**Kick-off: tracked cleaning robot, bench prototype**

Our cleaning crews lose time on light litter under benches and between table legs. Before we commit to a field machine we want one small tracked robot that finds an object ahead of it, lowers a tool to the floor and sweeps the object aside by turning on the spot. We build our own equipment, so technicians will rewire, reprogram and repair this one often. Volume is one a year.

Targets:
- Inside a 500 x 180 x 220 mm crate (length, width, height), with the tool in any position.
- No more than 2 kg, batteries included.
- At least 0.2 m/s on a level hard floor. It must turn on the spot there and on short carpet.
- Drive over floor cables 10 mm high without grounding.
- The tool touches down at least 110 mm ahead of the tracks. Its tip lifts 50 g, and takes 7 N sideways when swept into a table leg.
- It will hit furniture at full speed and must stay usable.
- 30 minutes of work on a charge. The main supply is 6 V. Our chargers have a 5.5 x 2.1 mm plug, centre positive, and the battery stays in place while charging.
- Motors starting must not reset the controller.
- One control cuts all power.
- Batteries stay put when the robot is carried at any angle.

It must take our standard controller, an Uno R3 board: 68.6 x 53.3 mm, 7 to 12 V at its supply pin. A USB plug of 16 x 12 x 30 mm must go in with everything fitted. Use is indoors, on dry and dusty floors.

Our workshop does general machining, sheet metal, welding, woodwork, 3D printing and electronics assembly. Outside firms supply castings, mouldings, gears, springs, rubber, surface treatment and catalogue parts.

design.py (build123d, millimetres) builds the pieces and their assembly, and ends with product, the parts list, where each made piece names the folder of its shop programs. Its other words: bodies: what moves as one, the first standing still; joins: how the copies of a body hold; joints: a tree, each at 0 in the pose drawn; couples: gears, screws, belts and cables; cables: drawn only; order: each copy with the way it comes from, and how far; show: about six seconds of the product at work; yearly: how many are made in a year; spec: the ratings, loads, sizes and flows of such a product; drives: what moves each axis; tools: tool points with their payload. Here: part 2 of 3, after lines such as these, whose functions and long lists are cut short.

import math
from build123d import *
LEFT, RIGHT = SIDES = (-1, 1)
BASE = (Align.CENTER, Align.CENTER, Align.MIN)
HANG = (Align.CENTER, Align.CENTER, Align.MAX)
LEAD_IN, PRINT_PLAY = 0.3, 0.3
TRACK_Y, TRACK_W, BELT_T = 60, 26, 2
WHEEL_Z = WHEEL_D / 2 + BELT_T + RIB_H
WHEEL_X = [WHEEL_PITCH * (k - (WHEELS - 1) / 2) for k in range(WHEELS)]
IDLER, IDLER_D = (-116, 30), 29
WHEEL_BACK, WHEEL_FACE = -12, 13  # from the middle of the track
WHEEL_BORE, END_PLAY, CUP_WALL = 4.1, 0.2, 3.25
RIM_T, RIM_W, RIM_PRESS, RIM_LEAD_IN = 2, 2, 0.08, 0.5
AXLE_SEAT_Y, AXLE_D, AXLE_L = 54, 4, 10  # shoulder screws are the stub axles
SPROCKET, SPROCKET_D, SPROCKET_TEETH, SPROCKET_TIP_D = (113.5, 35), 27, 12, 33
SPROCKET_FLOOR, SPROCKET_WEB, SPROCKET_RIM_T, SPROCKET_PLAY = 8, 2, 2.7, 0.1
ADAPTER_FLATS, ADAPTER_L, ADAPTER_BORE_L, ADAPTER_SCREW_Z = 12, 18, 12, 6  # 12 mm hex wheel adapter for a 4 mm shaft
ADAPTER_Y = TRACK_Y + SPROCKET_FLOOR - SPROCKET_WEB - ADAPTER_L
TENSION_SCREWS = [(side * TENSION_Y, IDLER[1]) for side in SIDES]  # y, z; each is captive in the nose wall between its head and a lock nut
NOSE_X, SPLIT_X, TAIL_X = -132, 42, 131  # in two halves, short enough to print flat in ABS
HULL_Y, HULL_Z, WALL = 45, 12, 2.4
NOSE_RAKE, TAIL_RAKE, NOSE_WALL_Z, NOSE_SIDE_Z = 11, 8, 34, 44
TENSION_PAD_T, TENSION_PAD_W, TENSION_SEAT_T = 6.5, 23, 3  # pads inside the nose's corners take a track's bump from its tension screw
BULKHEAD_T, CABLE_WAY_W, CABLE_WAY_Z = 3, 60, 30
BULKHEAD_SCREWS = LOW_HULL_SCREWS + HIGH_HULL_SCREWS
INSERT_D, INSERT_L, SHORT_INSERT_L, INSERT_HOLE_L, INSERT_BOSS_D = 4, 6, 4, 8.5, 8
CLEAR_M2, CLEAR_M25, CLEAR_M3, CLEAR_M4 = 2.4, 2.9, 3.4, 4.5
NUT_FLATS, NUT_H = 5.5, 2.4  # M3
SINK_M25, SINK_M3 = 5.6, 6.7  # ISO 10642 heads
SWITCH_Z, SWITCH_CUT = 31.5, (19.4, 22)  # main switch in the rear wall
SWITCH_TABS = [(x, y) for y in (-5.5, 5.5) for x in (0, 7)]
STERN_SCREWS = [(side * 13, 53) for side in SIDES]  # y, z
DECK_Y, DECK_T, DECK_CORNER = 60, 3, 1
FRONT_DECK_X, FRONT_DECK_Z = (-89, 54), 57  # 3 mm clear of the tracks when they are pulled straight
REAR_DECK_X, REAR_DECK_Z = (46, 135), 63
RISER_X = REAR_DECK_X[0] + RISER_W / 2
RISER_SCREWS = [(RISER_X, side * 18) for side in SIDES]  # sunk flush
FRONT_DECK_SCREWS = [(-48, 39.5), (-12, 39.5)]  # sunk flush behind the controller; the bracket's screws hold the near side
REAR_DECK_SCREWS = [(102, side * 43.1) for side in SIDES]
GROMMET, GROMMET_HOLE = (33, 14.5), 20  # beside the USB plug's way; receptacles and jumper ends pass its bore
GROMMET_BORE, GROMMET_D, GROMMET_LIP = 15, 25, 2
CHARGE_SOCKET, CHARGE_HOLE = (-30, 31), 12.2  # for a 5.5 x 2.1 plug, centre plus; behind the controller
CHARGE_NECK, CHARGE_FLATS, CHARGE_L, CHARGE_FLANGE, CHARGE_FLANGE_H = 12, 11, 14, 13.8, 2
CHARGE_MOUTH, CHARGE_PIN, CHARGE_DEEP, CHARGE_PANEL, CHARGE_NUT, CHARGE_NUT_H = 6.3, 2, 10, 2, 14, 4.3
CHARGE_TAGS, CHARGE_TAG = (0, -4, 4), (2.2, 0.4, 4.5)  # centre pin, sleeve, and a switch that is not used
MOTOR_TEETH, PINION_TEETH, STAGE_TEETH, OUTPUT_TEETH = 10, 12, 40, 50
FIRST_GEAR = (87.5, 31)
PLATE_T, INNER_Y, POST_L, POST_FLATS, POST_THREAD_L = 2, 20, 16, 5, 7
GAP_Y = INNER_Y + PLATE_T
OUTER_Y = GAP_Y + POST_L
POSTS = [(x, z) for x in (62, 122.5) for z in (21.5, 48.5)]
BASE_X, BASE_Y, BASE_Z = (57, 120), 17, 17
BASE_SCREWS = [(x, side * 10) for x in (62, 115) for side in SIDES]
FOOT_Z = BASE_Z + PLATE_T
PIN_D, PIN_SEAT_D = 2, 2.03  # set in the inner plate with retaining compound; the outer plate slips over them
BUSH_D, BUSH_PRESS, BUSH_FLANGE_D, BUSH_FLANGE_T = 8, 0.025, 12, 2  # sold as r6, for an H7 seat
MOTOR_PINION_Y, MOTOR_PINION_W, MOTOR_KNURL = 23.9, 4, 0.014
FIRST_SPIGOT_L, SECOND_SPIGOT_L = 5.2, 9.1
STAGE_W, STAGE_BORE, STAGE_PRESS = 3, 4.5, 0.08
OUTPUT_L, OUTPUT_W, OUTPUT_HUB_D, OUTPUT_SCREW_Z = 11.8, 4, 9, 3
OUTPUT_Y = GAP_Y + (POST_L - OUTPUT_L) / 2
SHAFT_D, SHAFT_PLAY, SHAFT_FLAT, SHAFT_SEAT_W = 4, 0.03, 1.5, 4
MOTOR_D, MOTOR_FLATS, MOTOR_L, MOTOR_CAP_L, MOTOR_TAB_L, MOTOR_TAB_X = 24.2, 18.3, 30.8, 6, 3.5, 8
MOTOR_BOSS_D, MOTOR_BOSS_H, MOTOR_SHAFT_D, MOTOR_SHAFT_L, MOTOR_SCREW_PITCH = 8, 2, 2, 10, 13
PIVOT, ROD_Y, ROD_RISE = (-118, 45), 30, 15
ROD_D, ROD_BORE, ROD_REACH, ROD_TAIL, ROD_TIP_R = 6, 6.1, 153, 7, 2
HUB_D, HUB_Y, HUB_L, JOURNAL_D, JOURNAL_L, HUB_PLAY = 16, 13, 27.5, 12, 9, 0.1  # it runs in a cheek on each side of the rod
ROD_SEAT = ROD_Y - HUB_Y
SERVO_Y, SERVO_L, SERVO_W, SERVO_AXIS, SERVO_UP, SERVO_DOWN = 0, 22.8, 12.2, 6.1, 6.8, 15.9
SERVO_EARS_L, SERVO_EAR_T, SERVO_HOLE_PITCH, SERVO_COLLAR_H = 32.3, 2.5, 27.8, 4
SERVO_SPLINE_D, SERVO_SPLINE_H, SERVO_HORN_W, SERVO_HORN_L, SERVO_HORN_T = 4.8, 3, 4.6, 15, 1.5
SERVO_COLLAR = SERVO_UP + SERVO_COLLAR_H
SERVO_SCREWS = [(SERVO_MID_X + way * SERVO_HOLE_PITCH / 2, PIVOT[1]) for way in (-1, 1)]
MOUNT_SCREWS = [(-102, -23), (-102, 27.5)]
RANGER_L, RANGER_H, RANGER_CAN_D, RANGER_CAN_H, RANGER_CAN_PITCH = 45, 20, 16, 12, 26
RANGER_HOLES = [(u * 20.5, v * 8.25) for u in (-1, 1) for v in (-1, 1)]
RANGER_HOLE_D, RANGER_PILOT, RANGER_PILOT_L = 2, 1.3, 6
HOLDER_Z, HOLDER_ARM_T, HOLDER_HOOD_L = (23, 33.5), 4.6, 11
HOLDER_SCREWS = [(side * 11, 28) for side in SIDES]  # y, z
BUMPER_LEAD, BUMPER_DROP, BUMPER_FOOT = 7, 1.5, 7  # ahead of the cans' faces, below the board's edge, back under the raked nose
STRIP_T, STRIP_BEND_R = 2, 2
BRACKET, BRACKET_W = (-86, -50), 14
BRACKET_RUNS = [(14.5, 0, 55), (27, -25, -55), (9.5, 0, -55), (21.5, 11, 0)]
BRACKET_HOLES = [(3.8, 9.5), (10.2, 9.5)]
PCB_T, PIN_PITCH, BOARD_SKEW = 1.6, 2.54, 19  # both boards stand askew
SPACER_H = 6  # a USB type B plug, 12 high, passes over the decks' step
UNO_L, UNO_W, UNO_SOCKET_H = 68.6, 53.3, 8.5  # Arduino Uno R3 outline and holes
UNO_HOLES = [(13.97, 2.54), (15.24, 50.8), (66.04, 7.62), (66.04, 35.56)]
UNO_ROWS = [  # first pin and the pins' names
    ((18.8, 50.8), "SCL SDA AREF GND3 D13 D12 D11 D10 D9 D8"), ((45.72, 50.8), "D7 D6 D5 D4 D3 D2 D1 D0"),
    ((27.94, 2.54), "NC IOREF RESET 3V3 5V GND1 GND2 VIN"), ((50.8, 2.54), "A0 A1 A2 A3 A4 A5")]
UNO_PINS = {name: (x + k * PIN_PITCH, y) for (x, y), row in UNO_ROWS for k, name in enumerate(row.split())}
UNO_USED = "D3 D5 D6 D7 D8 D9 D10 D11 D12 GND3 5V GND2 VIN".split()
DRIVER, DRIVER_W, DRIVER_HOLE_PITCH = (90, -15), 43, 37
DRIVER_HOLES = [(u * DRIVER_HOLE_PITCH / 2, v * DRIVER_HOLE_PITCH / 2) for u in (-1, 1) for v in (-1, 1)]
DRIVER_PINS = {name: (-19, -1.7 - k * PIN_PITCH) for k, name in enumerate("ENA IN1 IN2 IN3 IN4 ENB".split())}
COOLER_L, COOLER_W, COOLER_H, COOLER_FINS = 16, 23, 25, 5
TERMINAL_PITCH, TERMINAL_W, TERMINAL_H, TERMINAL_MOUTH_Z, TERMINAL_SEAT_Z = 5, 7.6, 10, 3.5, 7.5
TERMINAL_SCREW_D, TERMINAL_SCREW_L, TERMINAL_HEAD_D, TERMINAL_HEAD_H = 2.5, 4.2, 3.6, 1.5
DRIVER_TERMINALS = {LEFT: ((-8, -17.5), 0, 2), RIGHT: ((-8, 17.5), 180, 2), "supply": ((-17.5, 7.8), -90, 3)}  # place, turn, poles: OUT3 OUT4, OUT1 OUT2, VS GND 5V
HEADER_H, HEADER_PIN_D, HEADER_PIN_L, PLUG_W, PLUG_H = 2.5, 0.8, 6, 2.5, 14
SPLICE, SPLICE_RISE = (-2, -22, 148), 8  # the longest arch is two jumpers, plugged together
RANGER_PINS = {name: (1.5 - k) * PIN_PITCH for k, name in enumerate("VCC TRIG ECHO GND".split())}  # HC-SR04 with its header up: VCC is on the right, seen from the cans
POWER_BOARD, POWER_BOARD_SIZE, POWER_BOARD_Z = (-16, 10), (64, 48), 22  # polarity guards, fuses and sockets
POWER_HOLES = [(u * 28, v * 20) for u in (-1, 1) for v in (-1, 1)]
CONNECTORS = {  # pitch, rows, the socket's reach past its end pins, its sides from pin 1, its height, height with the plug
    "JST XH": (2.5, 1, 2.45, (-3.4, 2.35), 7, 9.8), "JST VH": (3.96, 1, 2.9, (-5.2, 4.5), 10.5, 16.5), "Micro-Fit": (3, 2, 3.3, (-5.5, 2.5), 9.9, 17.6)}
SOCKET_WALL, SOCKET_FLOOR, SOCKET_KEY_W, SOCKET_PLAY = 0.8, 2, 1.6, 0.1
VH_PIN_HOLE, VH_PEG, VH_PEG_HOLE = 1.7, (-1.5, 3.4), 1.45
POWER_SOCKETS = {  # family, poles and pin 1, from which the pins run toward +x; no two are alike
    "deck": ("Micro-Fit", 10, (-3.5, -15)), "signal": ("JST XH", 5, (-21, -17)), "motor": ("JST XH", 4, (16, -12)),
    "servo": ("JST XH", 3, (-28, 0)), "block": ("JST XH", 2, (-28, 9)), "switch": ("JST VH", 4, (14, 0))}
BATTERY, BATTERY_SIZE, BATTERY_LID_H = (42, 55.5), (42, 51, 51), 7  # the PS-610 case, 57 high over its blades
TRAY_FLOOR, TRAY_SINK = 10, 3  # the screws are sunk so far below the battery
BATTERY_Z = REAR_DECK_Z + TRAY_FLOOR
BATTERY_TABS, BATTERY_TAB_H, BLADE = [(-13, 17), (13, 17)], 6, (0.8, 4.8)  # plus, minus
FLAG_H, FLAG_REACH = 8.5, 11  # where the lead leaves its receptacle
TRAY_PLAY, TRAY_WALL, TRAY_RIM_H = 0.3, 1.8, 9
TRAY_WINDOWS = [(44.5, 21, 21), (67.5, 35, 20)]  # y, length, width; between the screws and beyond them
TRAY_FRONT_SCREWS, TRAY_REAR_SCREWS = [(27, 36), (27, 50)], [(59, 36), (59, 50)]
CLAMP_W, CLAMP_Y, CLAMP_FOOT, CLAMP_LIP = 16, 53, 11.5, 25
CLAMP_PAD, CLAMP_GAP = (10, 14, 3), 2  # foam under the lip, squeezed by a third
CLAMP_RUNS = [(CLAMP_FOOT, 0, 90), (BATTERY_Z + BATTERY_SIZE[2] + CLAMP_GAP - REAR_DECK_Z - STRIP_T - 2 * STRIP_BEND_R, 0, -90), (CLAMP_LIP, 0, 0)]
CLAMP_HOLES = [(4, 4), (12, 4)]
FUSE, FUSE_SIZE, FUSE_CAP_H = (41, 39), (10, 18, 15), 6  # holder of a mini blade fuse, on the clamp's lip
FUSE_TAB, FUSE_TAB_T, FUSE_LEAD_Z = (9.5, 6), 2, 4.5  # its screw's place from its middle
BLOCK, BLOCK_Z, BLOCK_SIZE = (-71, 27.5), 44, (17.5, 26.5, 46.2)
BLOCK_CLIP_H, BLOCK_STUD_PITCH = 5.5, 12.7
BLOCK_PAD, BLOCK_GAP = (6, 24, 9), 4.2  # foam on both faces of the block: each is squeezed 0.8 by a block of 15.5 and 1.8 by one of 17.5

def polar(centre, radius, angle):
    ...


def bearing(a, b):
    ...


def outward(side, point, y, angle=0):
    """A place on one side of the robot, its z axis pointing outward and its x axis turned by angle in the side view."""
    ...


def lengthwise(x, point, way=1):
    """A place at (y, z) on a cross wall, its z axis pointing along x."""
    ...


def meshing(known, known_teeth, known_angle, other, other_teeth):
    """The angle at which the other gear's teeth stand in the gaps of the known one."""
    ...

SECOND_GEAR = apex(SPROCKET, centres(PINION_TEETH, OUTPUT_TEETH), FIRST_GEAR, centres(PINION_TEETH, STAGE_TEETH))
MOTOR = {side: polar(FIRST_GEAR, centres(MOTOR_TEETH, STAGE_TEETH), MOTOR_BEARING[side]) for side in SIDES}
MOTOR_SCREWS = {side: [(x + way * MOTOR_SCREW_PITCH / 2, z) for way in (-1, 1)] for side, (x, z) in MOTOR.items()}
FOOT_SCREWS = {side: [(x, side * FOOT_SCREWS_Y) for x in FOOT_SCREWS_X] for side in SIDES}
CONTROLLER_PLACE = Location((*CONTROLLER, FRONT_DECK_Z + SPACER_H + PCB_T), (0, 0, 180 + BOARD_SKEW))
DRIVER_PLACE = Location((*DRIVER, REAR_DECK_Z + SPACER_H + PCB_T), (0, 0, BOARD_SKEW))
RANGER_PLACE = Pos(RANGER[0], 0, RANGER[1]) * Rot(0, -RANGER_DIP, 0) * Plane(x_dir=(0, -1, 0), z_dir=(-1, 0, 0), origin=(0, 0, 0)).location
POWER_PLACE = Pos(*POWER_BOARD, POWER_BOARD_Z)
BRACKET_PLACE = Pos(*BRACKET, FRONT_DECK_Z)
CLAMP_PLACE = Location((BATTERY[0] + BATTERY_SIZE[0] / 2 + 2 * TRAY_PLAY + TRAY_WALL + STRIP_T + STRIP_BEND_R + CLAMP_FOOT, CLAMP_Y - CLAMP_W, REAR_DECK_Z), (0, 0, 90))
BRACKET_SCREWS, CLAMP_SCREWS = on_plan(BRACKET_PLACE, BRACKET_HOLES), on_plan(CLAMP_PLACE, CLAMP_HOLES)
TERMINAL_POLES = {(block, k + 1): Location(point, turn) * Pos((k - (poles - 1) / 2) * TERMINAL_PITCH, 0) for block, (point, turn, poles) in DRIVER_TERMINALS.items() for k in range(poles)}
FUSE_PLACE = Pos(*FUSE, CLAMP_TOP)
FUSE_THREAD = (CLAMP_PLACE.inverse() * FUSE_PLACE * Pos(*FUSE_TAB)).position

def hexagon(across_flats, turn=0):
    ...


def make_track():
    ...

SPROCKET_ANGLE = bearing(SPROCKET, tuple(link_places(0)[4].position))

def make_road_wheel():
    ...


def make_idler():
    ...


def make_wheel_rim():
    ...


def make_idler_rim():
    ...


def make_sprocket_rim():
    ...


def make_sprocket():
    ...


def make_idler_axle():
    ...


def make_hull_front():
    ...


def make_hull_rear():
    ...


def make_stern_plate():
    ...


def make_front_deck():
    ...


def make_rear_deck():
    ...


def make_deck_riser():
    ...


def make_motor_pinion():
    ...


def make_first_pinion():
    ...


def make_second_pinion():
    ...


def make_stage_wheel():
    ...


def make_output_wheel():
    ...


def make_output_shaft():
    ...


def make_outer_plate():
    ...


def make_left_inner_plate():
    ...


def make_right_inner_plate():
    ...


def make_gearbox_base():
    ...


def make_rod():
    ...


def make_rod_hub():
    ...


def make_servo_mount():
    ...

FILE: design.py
def make_ranger_holder():
    half_w, back = RANGER_HOLES[-1][0] + HOLDER_ARM_T / 2, NOSE_X - WALL
    low, high = [(place.X, place.Z) for place in ((RANGER_PLACE * Pos(0, way * (RANGER_H / 2 + 0.5), -PCB_T)).position for way in (-1, 1))]
    shoulder = (NOSE_X - 0.5, HOLDER_Z[1])
    chin, edge = [(place.X, place.Z) for place in ((RANGER_PLACE * Pos(0, -RANGER_H / 2 - BUMPER_DROP, reach)).position for reach in (0, RANGER_CAN_H + BUMPER_LEAD))]
    with BuildPart() as holder:
        with BuildSketch(Plane.XZ):
            Polygon((NOSE_X, HOLDER_Z[0]), (NOSE_X, HOLDER_Z[1]), shoulder, high, low,
                    chin, edge, (edge[0], HULL_Z), (NOSE_X + BUMPER_FOOT, HULL_Z), (NOSE_X + BUMPER_FOOT, HULL_Z + NOSE_RAKE - BUMPER_FOOT), align=None)  # the bumper, and its foot on the raked nose
        extrude(amount=half_w, both=True)
        with BuildSketch(Plane.XZ):  # open below and toward the ranger, under a hood
            hood_end = polar(shoulder, HOLDER_HOOD_L, bearing(shoulder, high))
            Polygon((back, 0), (back, HOLDER_Z[1] - 1.2), (hood_end[0], hood_end[1] - 1.8),
                    (hood_end[0], 2 * HOLDER_Z[1]), (high[0] - 1, 2 * HOLDER_Z[1]), (high[0] - 1, 0), align=None)
        extrude(amount=half_w - HOLDER_ARM_T, both=True, mode=Mode.SUBTRACT)
        with Locations(*[RANGER_PLACE * Pos(u, v, -PCB_T) for u, v in RANGER_HOLES]):
            Box(HOLDER_ARM_T, RANGER_H + 1 - 2 * RANGER_HOLES[-1][1], RANGER_PILOT_L + 1.5, align=HANG)
            Cylinder(RANGER_PILOT / 2, RANGER_PILOT_L, align=HANG, mode=Mode.SUBTRACT)
        with Locations(*[lengthwise(NOSE_X, hole) for hole in HOLDER_SCREWS]):
            Cylinder(CLEAR_M3 / 2, WALL, align=HANG, mode=Mode.SUBTRACT)
    return holder.part


def bent_strip(width, runs, holes):
    """It starts flat on z = 0, runs toward +y and spans x = 0 to width."""
    place = Location()
    with BuildPart() as strip:
        for length, shift, angle in runs:
            with BuildSketch(Plane(place)):
                Polygon((0, 0), (width, 0), (width + shift, length), (shift, length), align=None)
            extrude(amount=STRIP_T)
            place = place * Pos(shift, length)
            if angle:
                centre = Pos(0, 0, STRIP_T + STRIP_BEND_R if angle > 0 else -STRIP_BEND_R)
                with BuildSketch(Plane(place * Rot(90, 0, 0))):
                    Rectangle(width, STRIP_T, align=(Align.MIN, Align.MIN))
                revolve(axis=Axis((place * centre).position, (math.copysign(1, angle), 0, 0)), revolution_arc=abs(angle))
                place = place * centre * Rot(angle, 0, 0) * centre.inverse()
        with Locations(*holes):
            Cylinder(CLEAR_M3 / 2, STRIP_T, align=BASE, mode=Mode.SUBTRACT)
    return strip.part


def make_cable_bracket():
    return bent_strip(BRACKET_W, BRACKET_RUNS, BRACKET_HOLES)


# Battery fittings and power board

def make_battery_clamp():
    with BuildPart() as clamp:
        add(bent_strip(CLAMP_W, CLAMP_RUNS, CLAMP_HOLES))
        with Locations(FUSE_THREAD):
            Hole(3 / 2, STRIP_T)  # M3, for the fuse holder
    return clamp.part


def make_battery_tray():
    room = (BATTERY_SIZE[0] + 2 * TRAY_PLAY, BATTERY_SIZE[1] + 2 * TRAY_PLAY)
    with BuildPart() as tray:
        with BuildSketch(Plane.XY.offset(FRONT_DECK_Z)):
            with Locations(BATTERY):
                RectangleRounded(room[0] + 2 * TRAY_WALL, room[1] + 2 * TRAY_WALL, 3)
        extrude(amount=BATTERY_Z + TRAY_RIM_H - FRONT_DECK_Z)
        with BuildSketch(Plane.XY.offset(BATTERY_Z)):
            with Locations(BATTERY):
                RectangleRounded(*room, 3 - TRAY_WALL)
        extrude(amount=TRAY_RIM_H, mode=Mode.SUBTRACT)
        with BuildSketch(Plane.XY.offset(BATTERY_Z)):
            for y, length, width in TRAY_WINDOWS:
                with Locations((BATTERY[0], y)):
                    RectangleRounded(length, width, 3)
        extrude(amount=FRONT_DECK_Z - BATTERY_Z, mode=Mode.SUBTRACT)
        with Locations((REAR_DECK_X[0] - TRAY_PLAY, BATTERY[1], REAR_DECK_Z)):  # it bridges the step between the decks
            Box(room[0], 2 * room[1], REAR_DECK_Z - FRONT_DECK_Z, align=(Align.MIN, Align.CENTER, Align.MAX), mode=Mode.SUBTRACT)
        with Locations(*[(x, y, BATTERY_Z - TRAY_SINK) for x, y in TRAY_FRONT_SCREWS + TRAY_REAR_SCREWS]):
            CounterSinkHole(CLEAR_M3 / 2, SINK_M3 / 2, counter_sink_angle=90)
    return tray.part


def make_power_board():
    with BuildPart() as board:
        Box(*POWER_BOARD_SIZE, PCB_T, align=BASE)
        with Locations(*POWER_HOLES):
            Hole(3.2 / 2)
        family, poles, first = POWER_SOCKETS["switch"]
        with Locations(first):  # the large holes of the switch's socket
            with Locations(*socket_pins(family, poles)):
                Hole(VH_PIN_HOLE / 2)
            with Locations(VH_PEG):
                Hole(VH_PEG_HOLE / 2)
    return board.part


# Bought units. Boards have their top face on z = 0.

def make_controller_board():
    short = UNO_L - PIN_PITCH
    with BuildPart() as board:
        with BuildSketch():
            Polygon((0, 0), (short, 0), (short, 2.5), (UNO_L, 5.1), (UNO_L, 37.8), (short, 40.4), (short, 51.8), (64.5, UNO_W), (0, UNO_W), align=None)
            with Locations(*UNO_HOLES):
                Circle(3.2 / 2, mode=Mode.SUBTRACT)
        extrude(amount=-PCB_T)
    return board.part


def make_controller_sockets():
    with BuildPart() as black:
        for (x, y), row in UNO_ROWS:
            pins = len(row.split())
            with Locations((x + (pins - 1) * PIN_PITCH / 2, y)):
                Box((pins - 1) * PIN_PITCH + 2, PLUG_W, UNO_SOCKET_H, align=BASE)
        with Locations(*[(x, y, UNO_SOCKET_H) for x, y in UNO_PINS.values()]):
            Cylinder(HEADER_PIN_D / 2, HEADER_PIN_L + 1, align=HANG, mode=Mode.SUBTRACT)
        with Locations((4.7, 7.6)):  # power jack
            Box(13, 9, 11, align=BASE)
        with Locations(Location((-1.8, 7.6, 6.5), (0, 90, 0))):
            Cylinder(3.15, 9, align=BASE, mode=Mode.SUBTRACT)
            Cylinder(1, 9, align=BASE)
        with Locations((46, 16.4)):  # processor in its socket
            Box(35.5, 10, 4, align=BASE)
            Box(34.5, 6.5, 7.5, align=BASE)
        with Locations((20, 34.5)):  # USB bridge
            Box(5, 5, 1, align=BASE)
        with Locations((7.5, 17.5)):  # regulator
            Box(3.5, 6.5, 1.7, align=BASE)
        with Locations((64.9, 28), Location((18.3, 45), (0, 0, 90))):  # programming headers
            Box(5, 7.6, HEADER_H, align=BASE)
            with GridLocations(PIN_PITCH, PIN_PITCH, 2, 3):
                Box(0.64, 0.64, HEADER_H + HEADER_PIN_L, align=BASE)
    return black.part


def make_controller_metalwork():
    with BuildPart() as metal:
        with Locations((1.9, 38.1)):  # USB type B socket
            Box(16.2, 12, 11, align=BASE)
        with Locations((-6.2, 38.1, 5.5)):
            Box(17, 8.5, 7.8, mode=Mode.SUBTRACT)
            Box(8.5, 5.6, 3.2, align=(Align.MIN, Align.CENTER, Align.CENTER))
        with Locations((18, 9), (25, 9)):  # capacitors
            Cylinder(3.15, 5.8, align=BASE)
        with Locations((6, 49)):  # reset button
            Box(6, 6, 2.5, align=BASE)
            Cylinder(1.6, 3.5, align=BASE)
        with BuildSketch():  # crystal
            with Locations((19, 26.5)):
                SlotOverall(11, 4.6)
        extrude(amount=3.6)
    return metal.part


def make_driver_board():
    with BuildPart() as board:
        with BuildSketch():
            RectangleRounded(DRIVER_W, DRIVER_W, 1.5)
            with Locations(*DRIVER_HOLES):
                Circle(3 / 2, mode=Mode.SUBTRACT)
        extrude(amount=-PCB_T)
    return board.part


def make_driver_heat_sink():
    with BuildPart() as sink:
        with BuildSketch():
            with Locations((DRIVER_W / 2, 0)):
                Rectangle(COOLER_L, COOLER_W, align=(Align.MAX, Align.CENTER))
                with GridLocations(0, (COOLER_W - 1.2) / (COOLER_FINS - 1), 1, COOLER_FINS - 1):
                    Rectangle(9, (COOLER_W - 1.2) / (COOLER_FINS - 1) - 1.2, align=(Align.MAX, Align.CENTER), mode=Mode.SUBTRACT)
            with Locations((DRIVER_W / 2 - COOLER_L, 0)):
                Rectangle(4.5, COOLER_W - 2.4, align=(Align.MIN, Align.CENTER), mode=Mode.SUBTRACT)
        extrude(amount=COOLER_H)
    return sink.part


def make_driver_chips():
    sink_face = DRIVER_W / 2 - COOLER_L + 4.5
    with BuildPart() as black:
        with Locations((sink_face, 0, 4)):  # L298N in its Multiwatt case, with tab, screw and legs
            Box(4.5, 20, 10.7, align=(Align.MAX, Align.CENTER, Align.MIN))
            Box(1.6, 20, 17.5, align=(Align.MAX, Align.CENTER, Align.MIN))
        with Locations(Location((sink_face, 0, 18.3), (0, 90, 0))):
            Cylinder(2.7, 3.6, align=HANG)
        with Locations((sink_face - 3.5, 0)):
            with GridLocations(0, PIN_PITCH, 1, 8):
                Box(0.5, 0.7, 4, align=BASE)
        with Locations((6.5, -17.5), (6.5, 17.5)):  # flyback diodes
            with GridLocations(3.8, 0, 4, 1):
                Box(2.7, 4.5, 2.2, align=BASE)
        with Locations((0.5, 0)):  # 5 V regulator
            Box(6, 6.5, 2.3, align=BASE)
        with Locations(*DRIVER_PINS.values()):
            Box(PLUG_W, PIN_PITCH, HEADER_H, align=BASE)
            Cylinder(HEADER_PIN_D / 2, HEADER_H + HEADER_PIN_L, align=BASE)
    return black.part


def make_driver_terminals():
    with BuildPart() as blocks:
        for point, turn, poles in DRIVER_TERMINALS.values():
            with Locations(Location(point, turn)):
                Box(poles * TERMINAL_PITCH, TERMINAL_W, TERMINAL_H, align=BASE)
        with Locations(*TERMINAL_POLES.values()):
            with Locations((0, 0, TERMINAL_H)):
                CounterBoreHole(TERMINAL_SCREW_D / 2, TERMINAL_HEAD_D / 2 + 0.1, TERMINAL_H - TERMINAL_SEAT_Z, TERMINAL_H - TERMINAL_MOUTH_Z)
            with Locations((0, -TERMINAL_W / 2, TERMINAL_MOUTH_Z)):
                Box(3, TERMINAL_W - 3, 3, mode=Mode.SUBTRACT)
                Cylinder(HEADER_PIN_D / 2, 2 * HEADER_PIN_L + 1, rotation=(90, 0, 0), mode=Mode.SUBTRACT)
    return blocks.part


def make_terminal_screw():
    """Its tip is at z = 0."""
    with BuildPart() as screw:
        Cylinder(TERMINAL_SCREW_D / 2, TERMINAL_SCREW_L, align=BASE)
        with Locations((0, 0, TERMINAL_SCREW_L + TERMINAL_HEAD_H)):
            Cylinder(TERMINAL_HEAD_D / 2, TERMINAL_HEAD_H, align=HANG)
            Box(TERMINAL_HEAD_D, 0.7, TERMINAL_HEAD_H / 2, align=HANG, mode=Mode.SUBTRACT)
    return screw.part


def make_driver_capacitors():
    with BuildPart() as cans:
        with Locations((-7.5, -7), (-7.5, 7)):
            Cylinder(4, 10.5, align=BASE)
        fillet(cans.edges().group_by(Axis.Z)[-1], 0.6)
    return cans.part


RANGER_HEADER = Location((0, RANGER_H / 2 - HEADER_H, -PCB_T - PLUG_W / 2), (-90, 0, 0))


def make_ranger_board():
    with BuildPart() as board:
        with BuildSketch():
            Rectangle(RANGER_L, RANGER_H)
            with Locations(*RANGER_HOLES):
                Circle(RANGER_HOLE_D / 2, mode=Mode.SUBTRACT)
        extrude(amount=-PCB_T)
        with Locations((-12, -1, -PCB_T), (0, -3, -PCB_T), (12, -1, -PCB_T)):
            Box(4, 8.7, 1.5, align=HANG)
        with Locations(*[RANGER_HEADER * Pos(u, 0) for u in RANGER_PINS.values()]):
            Box(PIN_PITCH, PLUG_W, HEADER_H, align=BASE)
            Cylinder(HEADER_PIN_D / 2, HEADER_H + HEADER_PIN_L, align=BASE)
    return board.part


def make_ranger_cans():
    with BuildPart() as cans:
        with GridLocations(RANGER_CAN_PITCH, 0, 2, 1):
            Cylinder(RANGER_CAN_D / 2, RANGER_CAN_H, align=BASE)
        fillet(cans.edges().group_by(Axis.Z)[-1], 0.8)
        with Locations((0, 0, RANGER_CAN_H)):
            with GridLocations(RANGER_CAN_PITCH, 0, 2, 1):
                Cylinder(RANGER_CAN_D / 2 - 1.7, 1, align=HANG, mode=Mode.SUBTRACT)
        with BuildSketch():  # crystal
            with Locations((0, -7.5)):
                SlotOverall(10, 3.8)
        extrude(amount=3.5)
    return cans.part


def make_jumper_plug():
    with BuildPart() as plug:
        Box(PLUG_W, PLUG_W, PLUG_H, align=BASE)
        Cylinder(HEADER_PIN_D / 2, HEADER_PIN_L, align=HANG)
    return plug.part


def make_jumper_socket():
    with BuildPart() as socket:
        Box(PLUG_W, PLUG_W, PLUG_H, align=BASE)
        Cylinder(HEADER_PIN_D / 2, HEADER_PIN_L + 1, align=BASE, mode=Mode.SUBTRACT)
    return socket.part


def make_battery():
    length, width, height = BATTERY_SIZE
    with BuildPart() as case:
        with BuildSketch():
            RectangleRounded(length, width, 1.5)
        extrude(amount=height)
        with BuildSketch(Plane.XY.offset(height - BATTERY_LID_H)):  # seam of the lid
            Rectangle(length + 1, width + 1)
            RectangleRounded(length - 0.8, width - 0.8, 1.2, mode=Mode.SUBTRACT)
        extrude(amount=0.6, mode=Mode.SUBTRACT)
        with Locations(*[(x, y, height) for x, y in BATTERY_TABS]):  # wells of the terminals
            Box(10, 11, 2, align=HANG, mode=Mode.SUBTRACT)
        with Locations((-6, -10, height)):  # cover of the vents
            Box(length / 2, 20, 0.6, align=HANG, mode=Mode.SUBTRACT)
    return case.part


def make_battery_terminals():
    with BuildPart() as tabs:
        with Locations(*[(x, y, BATTERY_SIZE[2] - 2) for x, y in BATTERY_TABS]):
            Box(*BLADE, BATTERY_TAB_H + 2, align=BASE)  # 4.8 mm blades
            Box(5, 6, 1, align=BASE)
    return tabs.part


def make_battery_plug():
    """An insulated flag receptacle; z = 0 is the battery's top."""
    with BuildPart() as plug:
        with Locations((0, 0, FLAG_H + 2)):
            Box(4, 8, FLAG_H + 2, align=HANG)
        fillet(plug.edges().filter_by(Axis.Y).group_by(Axis.Z)[-1], 1.5)
        with Locations(Location((0, 0, FLAG_H), (90, 0, 0))):
            Cylinder(1.7, FLAG_REACH, align=BASE)
        Box(BLADE[0] - 0.06, BLADE[1], BATTERY_TAB_H, align=BASE, mode=Mode.SUBTRACT)  # its contacts spring open on the blade
    return plug.part


def make_fuse_holder():
    length, width, height = FUSE_SIZE
    with BuildPart() as holder:
        with BuildSketch():
            RectangleRounded(length - 1, width - 1, 1.5)
        extrude(amount=height - FUSE_CAP_H)
        with BuildSketch(Plane.XY.offset(height)):  # cap
            RectangleRounded(length, width, 2)
        extrude(amount=-FUSE_CAP_H)
        fillet(holder.faces().sort_by(Axis.Z)[-1].edges(), 1)
        with Locations(Location((0, 0, FUSE_LEAD_Z), (90, 0, 0))):  # sleeves of the leads
            Cylinder(2, width)
        with BuildSketch():
            SlotCenterPoint((FUSE_TAB[0] / 2, FUSE_TAB[1] / 2), FUSE_TAB, 7)
            with Locations(FUSE_TAB):
                Circle(CLEAR_M3 / 2, mode=Mode.SUBTRACT)
        extrude(amount=FUSE_TAB_T)
    return holder.part


def make_charge_socket():
    with BuildPart() as body:
        Cylinder(CHARGE_NECK / 2, CHARGE_L, align=HANG)
        Box(CHARGE_NECK, CHARGE_FLATS, 2 * CHARGE_L, mode=Mode.INTERSECT)
        Cylinder(CHARGE_FLANGE / 2, CHARGE_FLANGE_H, align=BASE)
        chamfer(body.edges().group_by(Axis.Z)[-1], 0.5)
        with Locations((0, 0, CHARGE_FLANGE_H)):
            Cylinder(CHARGE_MOUTH / 2, CHARGE_DEEP, align=HANG, mode=Mode.SUBTRACT)
    return body.part


def make_charge_contacts():
    wide, _, long = CHARGE_TAG
    with BuildPart() as metal:
        with Locations((0, 0, CHARGE_FLANGE_H - CHARGE_DEEP)):
            Cylinder(CHARGE_PIN / 2, CHARGE_DEEP - 1, align=BASE)
        fillet(metal.edges().group_by(Axis.Z)[-1], 0.3 * CHARGE_PIN)
        with Locations(*[(0, y, -CHARGE_L) for y in CHARGE_TAGS]):
            Box(*CHARGE_TAG, align=HANG)
            with Locations(Location((0, 0, -0.65 * long), (90, 0, 0))):
                Cylinder(0.28 * wide, 2, mode=Mode.SUBTRACT)  # wire eye
    return metal.part


def make_charge_nut():
    with BuildPart() as nut:
        with BuildSketch(Plane.XY.offset(-CHARGE_PANEL)):
            RegularPolygon(CHARGE_NUT / 2, 6, major_radius=False, rotation=30)
            Circle(CHARGE_NECK / 2 + 0.02, mode=Mode.SUBTRACT)
        extrude(amount=-CHARGE_NUT_H)
    return nut.part


def socket_pins(family, poles):
    pitch, rows = CONNECTORS[family][:2]
    return [(k * pitch, -row * pitch) for row in range(rows) for k in range(poles // rows)]


def socket_outline(family, poles, less, keyed=False):
    """The socket seen from above, made smaller all round; a plug's key lies beside pin 1."""
    _, _, end, (near, far), _, _ = CONNECTORS[family]
    span = socket_pins(family, poles)[-1][0]
    with BuildSketch() as outline:
        with Locations((span / 2, (near + far) / 2)):
            Rectangle(span + 2 * (end - less), far - near - 2 * less)
        if keyed:
            with Locations((0, near + less - SOCKET_WALL)):
                Rectangle(SOCKET_KEY_W + 2 * (SOCKET_WALL - less), 2 * SOCKET_WALL, align=(Align.CENTER, Align.MIN))
    return outline.sketch


def board_socket(family, poles):
    height = CONNECTORS[family][4]
    with BuildPart() as socket:
        extrude(socket_outline(family, poles, 0), height)
        extrude(Pos(0, 0, SOCKET_FLOOR) * socket_outline(family, poles, SOCKET_WALL, keyed=True), height, mode=Mode.SUBTRACT)
        with Locations(*socket_pins(family, poles)):
            Cylinder(HEADER_PIN_D / 2, height - 1, align=BASE)
    return socket.part


def board_plug(family, poles):
    height, top = CONNECTORS[family][4:]
    with BuildPart() as plug:
        extrude(Pos(0, 0, SOCKET_FLOOR) * socket_outline(family, poles, SOCKET_WALL + SOCKET_PLAY, keyed=True), top - SOCKET_FLOOR)
        with Locations(*socket_pins(family, poles)):
            Cylinder(HEADER_PIN_D / 2, height, align=BASE, mode=Mode.SUBTRACT)
    return plug.part


def make_wheel_adapter():
    with BuildPart() as adapter:
        extrude(hexagon(ADAPTER_FLATS, 30), ADAPTER_L)
        chamfer(adapter.faces().filter_by(Axis.Z).edges(), LEAD_IN)
        Hole(SHAFT_D / 2)  # the shaft's bore, then M4
        with Locations(Location((0, 0, ADAPTER_SCREW_Z), (0, 90, 0))):
            Cylinder(3 / 2, ADAPTER_FLATS, align=BASE, mode=Mode.SUBTRACT)  # M3 set screw
    return adapter.part


def foam_pad(size, align):
    with BuildPart() as pad:
        Box(*size, align=align)
    return pad.part


def make_block_battery():
    with BuildPart() as block:
        Box(*BLOCK_SIZE, align=BASE)
        fillet(block.edges().filter_by(Axis.Z), 2.2)
        chamfer(block.faces().filter_by(Axis.Z).edges(), 0.5)
        with Locations((0, 0, BLOCK_SIZE[2])):
            with GridLocations(0, BLOCK_STUD_PITCH, 1, 2):
                Cylinder(2.9, 2.3, align=BASE)
    return block.part


def make_block_clip():
    with BuildPart() as clip:
        Box(13, 26, BLOCK_CLIP_H, align=BASE)
        fillet(clip.edges().filter_by(Axis.Z), 4)
        fillet(clip.faces().sort_by(Axis.Z)[-1].edges(), 1.2)
        with GridLocations(0, BLOCK_STUD_PITCH, 1, 2):
            Cylinder(2.88, 2.5, align=BASE, mode=Mode.SUBTRACT)
    return clip.part


def make_motor():
    with BuildPart() as motor:
        for top, length, less in ((0, MOTOR_L - MOTOR_CAP_L, 0), (MOTOR_CAP_L - MOTOR_L, MOTOR_CAP_L, 1)):  # can, end cap
            with BuildSketch(Plane.XY.offset(top)):
                Circle((MOTOR_D - less) / 2)
                Rectangle(MOTOR_D, MOTOR_FLATS - less, mode=Mode.INTERSECT)
            extrude(amount=-length)
        fillet(motor.faces().sort_by(Axis.Z)[-1].edges(), 0.9)
        Cylinder(MOTOR_BOSS_D / 2, MOTOR_BOSS_H, align=BASE)
        Cylinder(MOTOR_SHAFT_D / 2 + 0.02, 2 * MOTOR_BOSS_H + 2, mode=Mode.SUBTRACT)
        with GridLocations(0, MOTOR_SCREW_PITCH, 1, 2):
            Cylinder(2 / 2, 3, align=HANG, mode=Mode.SUBTRACT)  # M2
        with Locations((0, 0, -MOTOR_L)):
            Cylinder(MOTOR_BOSS_D / 2, MOTOR_TAB_L / 2, align=HANG)
            with GridLocations(2 * MOTOR_TAB_X, 0, 2, 1):
                Box(0.4, 2.4, MOTOR_TAB_L, align=HANG)
            with Locations((0, 6.3)):
                Cylinder(2, 2, align=HANG)  # suppression capacitor
    return motor.part


def make_motor_shaft():
    with BuildPart() as shaft:
        with Locations((0, 0, MOTOR_SHAFT_L)):
            Cylinder(MOTOR_SHAFT_D / 2, MOTOR_SHAFT_L + MOTOR_BOSS_H + 0.9, align=HANG)
        chamfer(shaft.edges().sort_by(Axis.Z)[-1], 0.2)
        with Locations((0, 0, MOTOR_PINION_Y - INNER_Y)):
            Cylinder((MOTOR_SHAFT_D + MOTOR_KNURL) / 2, MOTOR_PINION_W, align=BASE)
    return shaft.part


def make_servo_case():
    with BuildPart() as case:
        with Locations((SERVO_AXIS - SERVO_L / 2, 0, SERVO_UP)):
            Box(SERVO_L, SERVO_W, SERVO_UP + SERVO_DOWN, align=HANG)
        fillet(case.edges().filter_by(Axis.Z), 0.6)
        with BuildSketch():
            with Locations((SERVO_AXIS - SERVO_L / 2, 0)):
                RectangleRounded(SERVO_EARS_L, SERVO_W, 1)
                with GridLocations(SERVO_HOLE_PITCH, 0, 2, 1):
                    Circle(CLEAR_M2 / 2, mode=Mode.SUBTRACT)
        extrude(amount=SERVO_EAR_T)
        with Locations((0, 0, SERVO_UP)):
            Cylinder(5.8, SERVO_COLLAR_H, align=BASE)
            with Locations((-6.6, 0)):
                Cylinder(2.8, SERVO_COLLAR_H, align=BASE)
        with Locations((0, 0, SERVO_COLLAR)):
            Cylinder(SERVO_SPLINE_D / 2 + 0.05, 2, align=HANG, mode=Mode.SUBTRACT)
    return case.part


def make_servo_output():
    """The splined shaft with its two-armed horn and the horn's screw."""
    top = SERVO_COLLAR + SERVO_SPLINE_H + 1.2
    with BuildPart() as output:
        with Locations((0, 0, top)):
            Cylinder(SERVO_SPLINE_D / 2, top - SERVO_COLLAR + 2, align=HANG)
            Cylinder(SERVO_SPLINE_D / 2 + 1.2, top - SERVO_COLLAR - 0.5, align=HANG)
            Cylinder(1.8, 1, align=BASE)
        with BuildSketch(Plane.XY.offset(top)):
            SlotOverall(SERVO_HORN_L, SERVO_HORN_W)
        extrude(amount=-SERVO_HORN_T)
    return output.part


def make_switch_housing():
    length, width = SWITCH_CUT[0] - 0.5, SWITCH_CUT[1] - 0.3
    with BuildPart() as housing:
        Box(21, 24, 2, align=BASE)
        fillet(housing.edges().filter_by(Axis.Z), 1)
        chamfer(housing.faces().sort_by(Axis.Z)[-1].edges(), 0.5)
        Box(length, width, 12.5, align=HANG)
        with BuildSketch(Plane.XZ):  # snap wedges
            Polygon((length / 2, -WALL + 0.6), (length / 2 + 0.7, -WALL - 0.4), (length / 2, -8), align=None)
            mirror(about=Plane.YZ)
        extrude(amount=5, both=True)
        with Locations((0, 0, -4.6)):
            Box(length - 2, width - 1.4, 21, align=BASE, mode=Mode.SUBTRACT)
        with Locations(Location((0, 0, 1), (90, 0, 0))):
            Cylinder(0.65, width - 0.5, mode=Mode.SUBTRACT)
        with Locations(*[(x, y, -12.5) for x, y in SWITCH_TABS]):
            Box(0.8, 4.8, 7.5, align=HANG)
    return housing.part


def make_switch_rocker():
    r = SWITCH_CUT[0] / 2 - 1.4
    with BuildPart() as rocker:
        with BuildSketch(Plane.XZ):
            Circle(r)
            Polygon((0, 1.3), (r, 2.8), (r, -2), (-r, -2), (-r, 2.8), align=None, mode=Mode.INTERSECT)
        extrude(amount=SWITCH_CUT[1] / 2 - 1, both=True)
        Cylinder(0.6, SWITCH_CUT[1] - 0.9, rotation=(90, 0, 0))
    return rocker.part


def make_grommet():
    with BuildPart() as grommet:
        with Locations((0, 0, GROMMET_LIP / 2), (0, 0, -DECK_T - GROMMET_LIP / 2)):
            Cylinder(GROMMET_D / 2, GROMMET_LIP)
        fillet(grommet.edges().filter_by(GeomType.CIRCLE), 0.8)
        Cylinder(GROMMET_HOLE / 2, DECK_T, align=HANG)
        Hole(GROMMET_BORE / 2)
        fillet(grommet.faces().filter_by(GeomType.CYLINDER).sort_by(lambda face: face.radius)[0].edges().filter_by(GeomType.CIRCLE), 0.4)
    return grommet.part


# Standard parts

def sleeve(outside, bore, length, align=BASE):
    with BuildPart() as part:
        Cylinder(outside / 2, length, align=align)
        Hole(bore / 2)
    return part.part


def make_gearbox_post():
    with BuildPart() as post:
        extrude(hexagon(POST_FLATS), POST_L)
        with Locations((0, 0, POST_L), Location((0, 0, 0), (180, 0, 0))):
            Cylinder(2.5 / 2, POST_THREAD_L, align=HANG, mode=Mode.SUBTRACT)  # M2.5
    return post.part


def make_bush():
    with BuildPart() as bush:
        Cylinder((BUSH_D + BUSH_PRESS) / 2, PLATE_T, align=HANG)
        Cylinder(BUSH_FLANGE_D / 2, BUSH_FLANGE_T, align=BASE)
        Hole(SHAFT_D / 2)
        rims = bush.edges().filter_by(GeomType.CIRCLE).group_by(Axis.Z)
        chamfer(rims[0] + rims[-1], 0.2)
    return bush.part

def dowel(d, length):
    with BuildPart() as pin:
        Cylinder(d / 2, length, align=BASE)
        chamfer(pin.edges().filter_by(GeomType.CIRCLE), d / 10)
    return pin.part


PAN_HEADS = {1.7: (3.2, 1.4), 2: (4, 1.6), 2.2: (4.2, 1.8), 2.5: (5, 2.1), 2.9: (5.5, 2.4), 3: (5.6, 2.4), 4: (8, 3.1)}


def pan_screw(d, length, point=0):
    head, height = PAN_HEADS[d]
    with BuildPart() as screw:
        Cylinder(head / 2, height, align=BASE)
        fillet(screw.edges().sort_by(Axis.Z)[-1], height / 2)
        with Locations((0, 0, height)):
            with PolarLocations(0, 2, angular_range=180):
                Box(head / 2, d / 5, height / 2, align=HANG, mode=Mode.SUBTRACT)
        Cylinder(d / 2, length - point, align=HANG)
        if point:
            with Locations((0, 0, -length)):
                Cone(d / 10, d / 2, point, align=BASE)
    return screw.part


def tapping_screw(d, length):
    return pan_screw(d, length, point=0.8 * d)


def sunk_screw(d, length, head, key):
    with BuildPart() as screw:
        Cylinder(d / 2, length, align=HANG)
        Cone(d / 2, head / 2, (head - d) / 2, align=HANG)
        extrude(hexagon(key), -1.1, mode=Mode.SUBTRACT)
    return screw.part


def set_screw(d, length, key):
    with BuildPart() as screw:
        Cylinder(d / 2, length, align=HANG)
        chamfer(screw.edges().sort_by(Axis.Z)[0], LEAD_IN)
        extrude(hexagon(key), -1.2, mode=Mode.SUBTRACT)
    return screw.part


def make_shoulder_screw():
    with BuildPart() as screw:
        with Locations((0, 0, AXLE_L)):
            Cylinder(3.5, 3, align=BASE)
        chamfer(screw.edges().sort_by(Axis.Z)[-1], LEAD_IN)
        extrude(Pos(0, 0, AXLE_L + 3) * hexagon(2), -1.5, mode=Mode.SUBTRACT)
        Cylinder(AXLE_D / 2, AXLE_L, align=BASE)
        Cylinder(1.1, 1.5, align=HANG)
        with Locations((0, 0, -1.5)):
            Cylinder(3 / 2, 5.5, align=HANG)
    return screw.part


def make_nut():
    with BuildPart() as nut:
        extrude(hexagon(NUT_FLATS), NUT_H)
        Cylinder(2.6, 4, align=BASE)  # collar with the nylon ring
        Hole(3 / 2)
    return nut.part


# Places

ROD_ANGLE = 180 - ROD_RISE
HUB_PLACE = outward(RIGHT, PIVOT, HUB_Y, ROD_ANGLE)
SWITCH_PLACE = lengthwise(TAIL_X, (0, SWITCH_Z))
BATTERY_PLACE, BLOCK_PLACE = Pos(*BATTERY, BATTERY_Z), Pos(*BLOCK, BLOCK_Z)
STATIONS = [(side, (x, WHEEL_Z)) for side in SIDES for x in WHEEL_X]
GEAR_PINS = [(side, point) for side in SIDES for point in (FIRST_GEAR, SECOND_GEAR)]
PLUG_PLACES = {pin: CONTROLLER_PLACE * Pos(*UNO_PINS[pin], UNO_SOCKET_H) for pin in UNO_USED}
SOCKET_PLACES = {pin: DRIVER_PLACE * Pos(*point, HEADER_H) for pin, point in DRIVER_PINS.items()} | {pin: RANGER_PLACE * RANGER_HEADER * Pos(u, 0, HEADER_H) for pin, u in RANGER_PINS.items()}
CHARGE_PLACE = Pos(*CHARGE_SOCKET, FRONT_DECK_Z)
CONNECTOR_PLACES = {name: POWER_PLACE * Pos(*at, PCB_T) for name, (_, _, at) in POWER_SOCKETS.items()}
PINION_Y = GAP_Y + END_PLAY
STAGE_WHEEL_PLACES = [place for side in SIDES for place in (
    outward(side, FIRST_GEAR, PINION_Y + FIRST_SPIGOT_L - STAGE_W, meshing(MOTOR[side], MOTOR_TEETH, 0, FIRST_GEAR, STAGE_TEETH)),
    outward(side, SECOND_GEAR, PINION_Y + SECOND_SPIGOT_L - STAGE_W, meshing(FIRST_GEAR, PINION_TEETH, 0, SECOND_GEAR, STAGE_TEETH)))]
SECOND_PINION_ANGLE = meshing(SPROCKET, OUTPUT_TEETH, SPROCKET_ANGLE, SECOND_GEAR, PINION_TEETH)
FLIP = Rot(180, 0, 0)


def driver_pole(block, number):
    """The middle of a screw terminal; the z axis points out of its mouth."""
    return DRIVER_PLACE * TERMINAL_POLES[block, number] * Location((0, 0, TERMINAL_MOUTH_Z), (90, 0, 0))


LOGIC_PLUG_PLACE = driver_pole("supply", 3) * Pos(0, 0, TERMINAL_W / 2)
SPLICE_PLACE = Location(SPLICE, (0, 90 - SPLICE_RISE, 0))


if __name__ == "__main__":
    track, road_wheel, idler, sprocket = make_track(), make_road_wheel(), make_idler(), make_sprocket()
    wheel_rim, idler_rim, sprocket_rim = make_wheel_rim(), make_idler_rim(), make_sprocket_rim()
    outer_plate, post, bush, output_shaft = make_outer_plate(), make_gearbox_post(), make_bush(), make_output_shaft()
    motor, motor_shaft, motor_pinion = make_motor(), make_motor_shaft(), make_motor_pinion()
    first_pinion, second_pinion, stage_wheel, output_wheel = make_first_pinion(), make_second_pinion(), make_stage_wheel(), make_output_wheel()
    shoulder_screw, nut, adapter, plug, socket = make_shoulder_screw(), make_nut(), make_wheel_adapter(), make_jumper_plug(), make_jumper_socket()
    battery_plug, terminal_screw, block_pad = make_battery_plug(), make_terminal_screw(), foam_pad(BLOCK_PAD, BASE)
    insert, spacer, washer = sleeve(INSERT_D, 3, INSERT_L, HANG), sleeve(5, 2.7, SPACER_H), sleeve(9, 4.3, 0.8)
    short_insert, gear_pin, wheel_set_screw, adapter_set_screw = sleeve(INSERT_D, 3, SHORT_INSERT_L, HANG), dowel(PIN_D, POST_L + 2 * PLATE_T), set_screw(2.5, 3, 1.3), set_screw(3, 4, 1.5)
    m2x4, m25x6, m25x12, m4x8 = [pan_screw(*size) for size in ((2, 4), (2.5, 6), (2.5, 12), (4, 8))]
    m3x4, m3x5, m3x6, m3x8, m3x10, m3x25 = [pan_screw(3, length) for length in (4, 5, 6, 8, 10, 25)]
    tapping_17, tapping_22_short, tapping_22, tapping_29 = [tapping_screw(*size) for size in ((1.7, 6.5), (2.2, 8), (2.2, 9.5), (2.9, 9.5))]
    sunk_m25x10, (sunk_m3x8, sunk_m3x10, sunk_m3x16) = sunk_screw(2.5, 10, SINK_M25, 1.5), [sunk_screw(3, length, SINK_M3, 2) for length in (8, 10, 16)]

    assembly = Compound(children=[
        Location() * make_hull_front(),  # Hull front-1
        Location() * make_hull_rear(),  # Hull rear-1
        Location() * make_stern_plate(),  # Stern plate-1
        *[lengthwise(SPLIT_X, hole) * insert for hole in BULKHEAD_SCREWS],  # Hull insert
        *[lengthwise(SPLIT_X + BULKHEAD_T, hole) * m3x8 for hole in BULKHEAD_SCREWS],  # Hull screw
        *[lengthwise(TAIL_X - WALL, hole, -1) * tapping_29 for hole in STERN_SCREWS],  # Stern screw
        *[outward(side, point, AXLE_SEAT_Y) * insert for side, point in STATIONS],  # Axle insert
        *[Pos(x, y, FRONT_DECK_Z - DECK_T) * insert for x, y in FRONT_DECK_SCREWS + BRACKET_SCREWS],  # Deck insert
        *[Pos(x, y, BASE_Z) * short_insert for x, y in BASE_SCREWS],  # Base insert
        *[lengthwise(NOSE_X, hole, -1) * short_insert for hole in HOLDER_SCREWS],  # Holder insert

        *[Location((0, side * TRACK_Y, 0), (90, 0, 0)) * track for side in SIDES],  # Track
        *[outward(side, point, TRACK_Y) * road_wheel for side, point in STATIONS],  # Road wheel
        *[outward(side, point, TRACK_Y + WHEEL_FACE - RIM_W) * wheel_rim for side, point in STATIONS],  # Wheel rim
        *[outward(side, point, AXLE_SEAT_Y) * shoulder_screw for side, point in STATIONS],  # Stub axle
        outward(RIGHT, IDLER, 0) * make_idler_axle(),  # Idler axle-1
        *[lengthwise(NOSE_X, hole, -1) * m3x25 for hole in TENSION_SCREWS],  # Tension screw
        *[lengthwise(NOSE_X + TENSION_SEAT_T, hole) * nut for hole in TENSION_SCREWS],  # Tension nut
        *[outward(side, IDLER, TRACK_Y) * idler for side in SIDES],  # Idler
        *[outward(side, IDLER, TRACK_Y + WHEEL_FACE - RIM_W) * idler_rim for side in SIDES],  # Idler rim
        *[outward(side, IDLER, AXLE_SEAT_Y) * shoulder_screw for side in SIDES],  # Idler screw
        *[outward(side, SPROCKET, ADAPTER_Y, SPROCKET_ANGLE) * adapter for side in SIDES],  # Wheel adapter
        *[outward(side, SPROCKET, ADAPTER_Y + ADAPTER_SCREW_Z, SPROCKET_ANGLE) * Location((SHAFT_FLAT + 4, 0, 0), (0, 90, 0)) * adapter_set_screw for side in SIDES],  # Adapter set screw
        *[outward(side, SPROCKET, TRACK_Y, SPROCKET_ANGLE) * sprocket for side in SIDES],  # Sprocket
        *[outward(side, SPROCKET, TRACK_Y - WHEEL_BACK) * sprocket_rim for side in SIDES],  # Sprocket rim
        *[outward(side, SPROCKET, TRACK_Y + SPROCKET_FLOOR) * washer for side in SIDES],  # Sprocket washer
        *[outward(side, SPROCKET, TRACK_Y + SPROCKET_FLOOR + 0.8) * m4x8 for side in SIDES],  # Sprocket screw

        Location() * make_gearbox_base(),  # Gearbox base-1
        Location() * make_left_inner_plate(),  # Left inner plate-1
        Location() * make_right_inner_plate(),  # Right inner plate-1
        *[Location((0, side * (OUTER_Y + PLATE_T / 2) + PLATE_T / 2, 0), (90, 0, 0)) * outer_plate for side in SIDES],  # Outer plate
        *[outward(side, point, GAP_Y) * post for side in SIDES for point in POSTS],  # Gearbox post
        *[outward(side, point, INNER_Y) * FLIP * m25x6 for side in SIDES for point in POSTS],  # Inner post screw
        *[outward(side, point, OUTER_Y + PLATE_T) * m25x6 for side in SIDES for point in POSTS],  # Outer post screw
        *[Pos(x, y, BASE_Z) * FLIP * m2x4 for side in SIDES for x, y in FOOT_SCREWS[side]],  # Foot screw
        *[Pos(x, y, FOOT_Z) * m3x6 for x, y in BASE_SCREWS],  # Base screw
        *[outward(side, SPROCKET, GAP_Y) * bush for side in SIDES],  # Inner bush
        *[outward(side, SPROCKET, OUTER_Y) * FLIP * bush for side in SIDES],  # Outer bush
        *[outward(side, point, INNER_Y) * gear_pin for side, point in GEAR_PINS],  # Gear pin
        *[outward(side, MOTOR[side], INNER_Y, 90) * motor for side in SIDES],  # Motor
        *[outward(side, MOTOR[side], INNER_Y) * motor_shaft for side in SIDES],  # Motor shaft
        *[outward(side, point, GAP_Y) * m2x4 for side in SIDES for point in MOTOR_SCREWS[side]],  # Motor screw
        *[outward(side, MOTOR[side], MOTOR_PINION_Y) * motor_pinion for side in SIDES],  # Motor pinion
        *[outward(side, FIRST_GEAR, PINION_Y) * first_pinion for side in SIDES],  # First pinion
        *[outward(side, SECOND_GEAR, PINION_Y, SECOND_PINION_ANGLE) * second_pinion for side in SIDES],  # Second pinion
        *[place * stage_wheel for place in STAGE_WHEEL_PLACES],  # Stage wheel
        *[outward(side, SPROCKET, OUTPUT_Y, SPROCKET_ANGLE) * output_wheel for side in SIDES],  # Output wheel
        *[outward(side, SPROCKET, INNER_Y, SPROCKET_ANGLE) * output_shaft for side in SIDES],  # Output shaft
        *[outward(side, SPROCKET, OUTPUT_Y + OUTPUT_SCREW_Z, SPROCKET_ANGLE) * Location((SHAFT_FLAT + 3, 0, 0), (0, 90, 0)) * wheel_set_screw for side in SIDES],  # Wheel set screw

        Location() * make_servo_mount(),  # Servo mount-1
        *[Pos(x, y, NOSE_WALL_Z + WALL) * tapping_29 for x, y in MOUNT_SCREWS],  # Mount screw
        outward(RIGHT, PIVOT, SERVO_Y, 180) * make_servo_case(),  # Servo case-1
        outward(RIGHT, PIVOT, SERVO_Y, ROD_ANGLE) * make_servo_output(),  # Servo output-1
        *[outward(RIGHT, point, SERVO_Y) * FLIP * tapping_22_short for point in SERVO_SCREWS],  # Servo screw
        HUB_PLACE * make_rod_hub(),  # Rod hub-1
        HUB_PLACE * Location((0, 0, ROD_SEAT), (0, 90, 0)) * make_rod(),  # Rod-1
        HUB_PLACE * Location((0, ROD_D / 2 + 5, ROD_SEAT), (-90, 0, 0)) * set_screw(3, 5, 1.5),  # Rod set screw-1
        Location() * make_ranger_holder(),  # Ranger holder-1
        *[lengthwise(NOSE_X - WALL, hole, -1) * m3x6 for hole in HOLDER_SCREWS],  # Holder screw
        RANGER_PLACE * make_ranger_board(),  # Ranger board-1
        RANGER_PLACE * make_ranger_cans(),  # Ranger cans-1
        *[RANGER_PLACE * Pos(*hole) * tapping_17 for hole in RANGER_HOLES],  # Ranger screw

        Location() * make_front_deck(),  # Front deck-1
        Location() * make_rear_deck(),  # Rear deck-1
        Pos(RISER_X, 0, FRONT_DECK_Z) * make_deck_riser(),  # Deck riser-1
        *[Pos(x, y, FRONT_DECK_Z) * sunk_m3x8 for x, y in FRONT_DECK_SCREWS],  # Front deck screw
        *[Pos(x, y, REAR_DECK_Z) * sunk_m25x10 for x, y in RISER_SCREWS],  # Riser screw
        *[Pos(x, y, REAR_DECK_Z) * tapping_22 for x, y in REAR_DECK_SCREWS],  # Rear deck screw
        Pos(*GROMMET, FRONT_DECK_Z) * make_grommet(),  # Grommet-1
        CHARGE_PLACE * make_charge_socket(),  # Charge socket-1
        CHARGE_PLACE * make_charge_contacts(),  # Charge contacts-1
        CHARGE_PLACE * Pos(0, 0, CHARGE_PANEL - DECK_T) * make_charge_nut(),  # Charge nut-1
        BRACKET_PLACE * make_cable_bracket(),  # Cable bracket-1
        *[Pos(x, y, FRONT_DECK_Z + STRIP_T) * m3x10 for x, y in BRACKET_SCREWS],  # Bracket screw

        CONTROLLER_PLACE * make_controller_board(),  # Controller board-1
        CONTROLLER_PLACE * make_controller_sockets(),  # Controller sockets-1
        CONTROLLER_PLACE * make_controller_metalwork(),  # Controller metalwork-1
        *[CONTROLLER_PLACE * Pos(*hole, -PCB_T - SPACER_H) * spacer for hole in UNO_HOLES],  # Controller spacer
        *[CONTROLLER_PLACE * Pos(*hole) * m25x12 for hole in UNO_HOLES],  # Controller screw
        DRIVER_PLACE * make_driver_board(),  # Driver board-1
        DRIVER_PLACE * make_driver_heat_sink(),  # Driver heat sink-1
        DRIVER_PLACE * make_driver_chips(),  # Driver chips-1
        DRIVER_PLACE * make_driver_terminals(),  # Driver terminals-1
        *[DRIVER_PLACE * pole * Pos(0, 0, TERMINAL_MOUTH_Z + HEADER_PIN_D / 2) * terminal_screw for pole in TERMINAL_POLES.values()],  # Terminal screw
        DRIVER_PLACE * make_driver_capacitors(),  # Driver capacitors-1
        *[DRIVER_PLACE * Pos(*hole, -PCB_T - SPACER_H) * spacer for hole in DRIVER_HOLES],  # Driver spacer
        *[DRIVER_PLACE * Pos(*hole) * m25x12 for hole in DRIVER_HOLES],  # Driver screw
        *[place * plug for place in (*PLUG_PLACES.values(), LOGIC_PLUG_PLACE, SPLICE_PLACE)],  # Jumper plug
        *[place * socket for place in (*SOCKET_PLACES.values(), SPLICE_PLACE * FLIP)],  # Jumper socket
        POWER_PLACE * make_power_board(),  # Power board-1
        *[POWER_PLACE * Pos(*hole, PCB_T) * tapping_29 for hole in POWER_HOLES],  # Power board screw
        CONNECTOR_PLACES["deck"] * board_socket(*POWER_SOCKETS["deck"][:2]),  # Deck socket-1
        CONNECTOR_PLACES["deck"] * board_plug(*POWER_SOCKETS["deck"][:2]),  # Deck plug-1
        CONNECTOR_PLACES["signal"] * board_socket(*POWER_SOCKETS["signal"][:2]),  # Signal socket-1
        CONNECTOR_PLACES["signal"] * board_plug(*POWER_SOCKETS["signal"][:2]),  # Signal plug-1
        CONNECTOR_PLACES["motor"] * board_socket(*POWER_SOCKETS["motor"][:2]),  # Motor socket-1
        CONNECTOR_PLACES["motor"] * board_plug(*POWER_SOCKETS["motor"][:2]),  # Motor plug-1
        CONNECTOR_PLACES["servo"] * board_socket(*POWER_SOCKETS["servo"][:2]),  # Servo socket-1
        CONNECTOR_PLACES["servo"] * board_plug(*POWER_SOCKETS["servo"][:2]),  # Servo plug-1
        CONNECTOR_PLACES["block"] * board_socket(*POWER_SOCKETS["block"][:2]),  # Block socket-1
        CONNECTOR_PLACES["block"] * board_plug(*POWER_SOCKETS["block"][:2]),  # Block plug-1
        CONNECTOR_PLACES["switch"] * board_socket(*POWER_SOCKETS["switch"][:2]),  # Switch socket-1
        CONNECTOR_PLACES["switch"] * board_plug(*POWER_SOCKETS["switch"][:2]),  # Switch plug-1
        SWITCH_PLACE * make_switch_housing(),  # Switch housing-1
        SWITCH_PLACE * Location((0, 0, 1), (0, -10, 0)) * make_switch_rocker(),  # Switch rocker-1

        Location() * make_battery_tray(),  # Battery tray-1
        *[Pos(x, y, BATTERY_Z - TRAY_SINK) * sunk_m3x16 for x, y in TRAY_FRONT_SCREWS],  # Long tray screw
        *[Pos(x, y, BATTERY_Z - TRAY_SINK) * sunk_m3x10 for x, y in TRAY_REAR_SCREWS],  # Short tray screw
        BATTERY_PLACE * make_battery(),  # Battery-1
        BATTERY_PLACE * make_battery_terminals(),  # Battery terminals-1
        *[BATTERY_PLACE * Pos(*tab, BATTERY_SIZE[2]) * battery_plug for tab in BATTERY_TABS],  # Battery plug
        CLAMP_PLACE * make_battery_clamp(),  # Battery clamp-1
        Pos(BATTERY[0] + (BATTERY_SIZE[0] - CLAMP_PAD[0]) / 2, CLAMP_Y - CLAMP_W / 2, BATTERY_Z + BATTERY_SIZE[2] + CLAMP_GAP) * foam_pad(CLAMP_PAD, HANG),  # Clamp pad-1
        *[Pos(x, y, REAR_DECK_Z + STRIP_T) * m3x5 for x, y in CLAMP_SCREWS],  # Clamp screw
        FUSE_PLACE * make_fuse_holder(),  # Fuse holder-1
        FUSE_PLACE * Pos(*FUSE_TAB, FUSE_TAB_T) * m3x4,  # Fuse screw-1
        *[BLOCK_PLACE * Pos(way * (BLOCK_SIZE[0] / 2 + BLOCK_GAP - BLOCK_PAD[0] / 2), 0) * block_pad for way in (-1, 1)],  # Block pad
        BLOCK_PLACE * make_block_battery(),  # Block battery-1
        BLOCK_PLACE * Pos(0, 0, BLOCK_SIZE[2]) * make_block_clip(),  # Block clip-1
    ])


def copies(piece, last, first=1):
    return [f"{piece}-{k}" for k in range(first, last + 1)]


def of_side(piece, side, each=1):
    """The left side has the first copies of a piece, the right side the rest."""
    first = 1 + each * SIDES.index(side)
    return copies(piece, first + each - 1, first)


def made(name, material, finish):
    return {name: {"folder": name.lower().replace(" ", "_"), "material": material, "finish": finish}}


def unit(name, parts):
    return {part: {"bought": name, "material": material, "finish": finish, "grams": grams} for part, (material, finish, grams) in parts.items()}


def thread(d, pitch, start, end, male=False):
    return {"male": male, "d": d, "pitch": pitch, "from": start, "to": end}
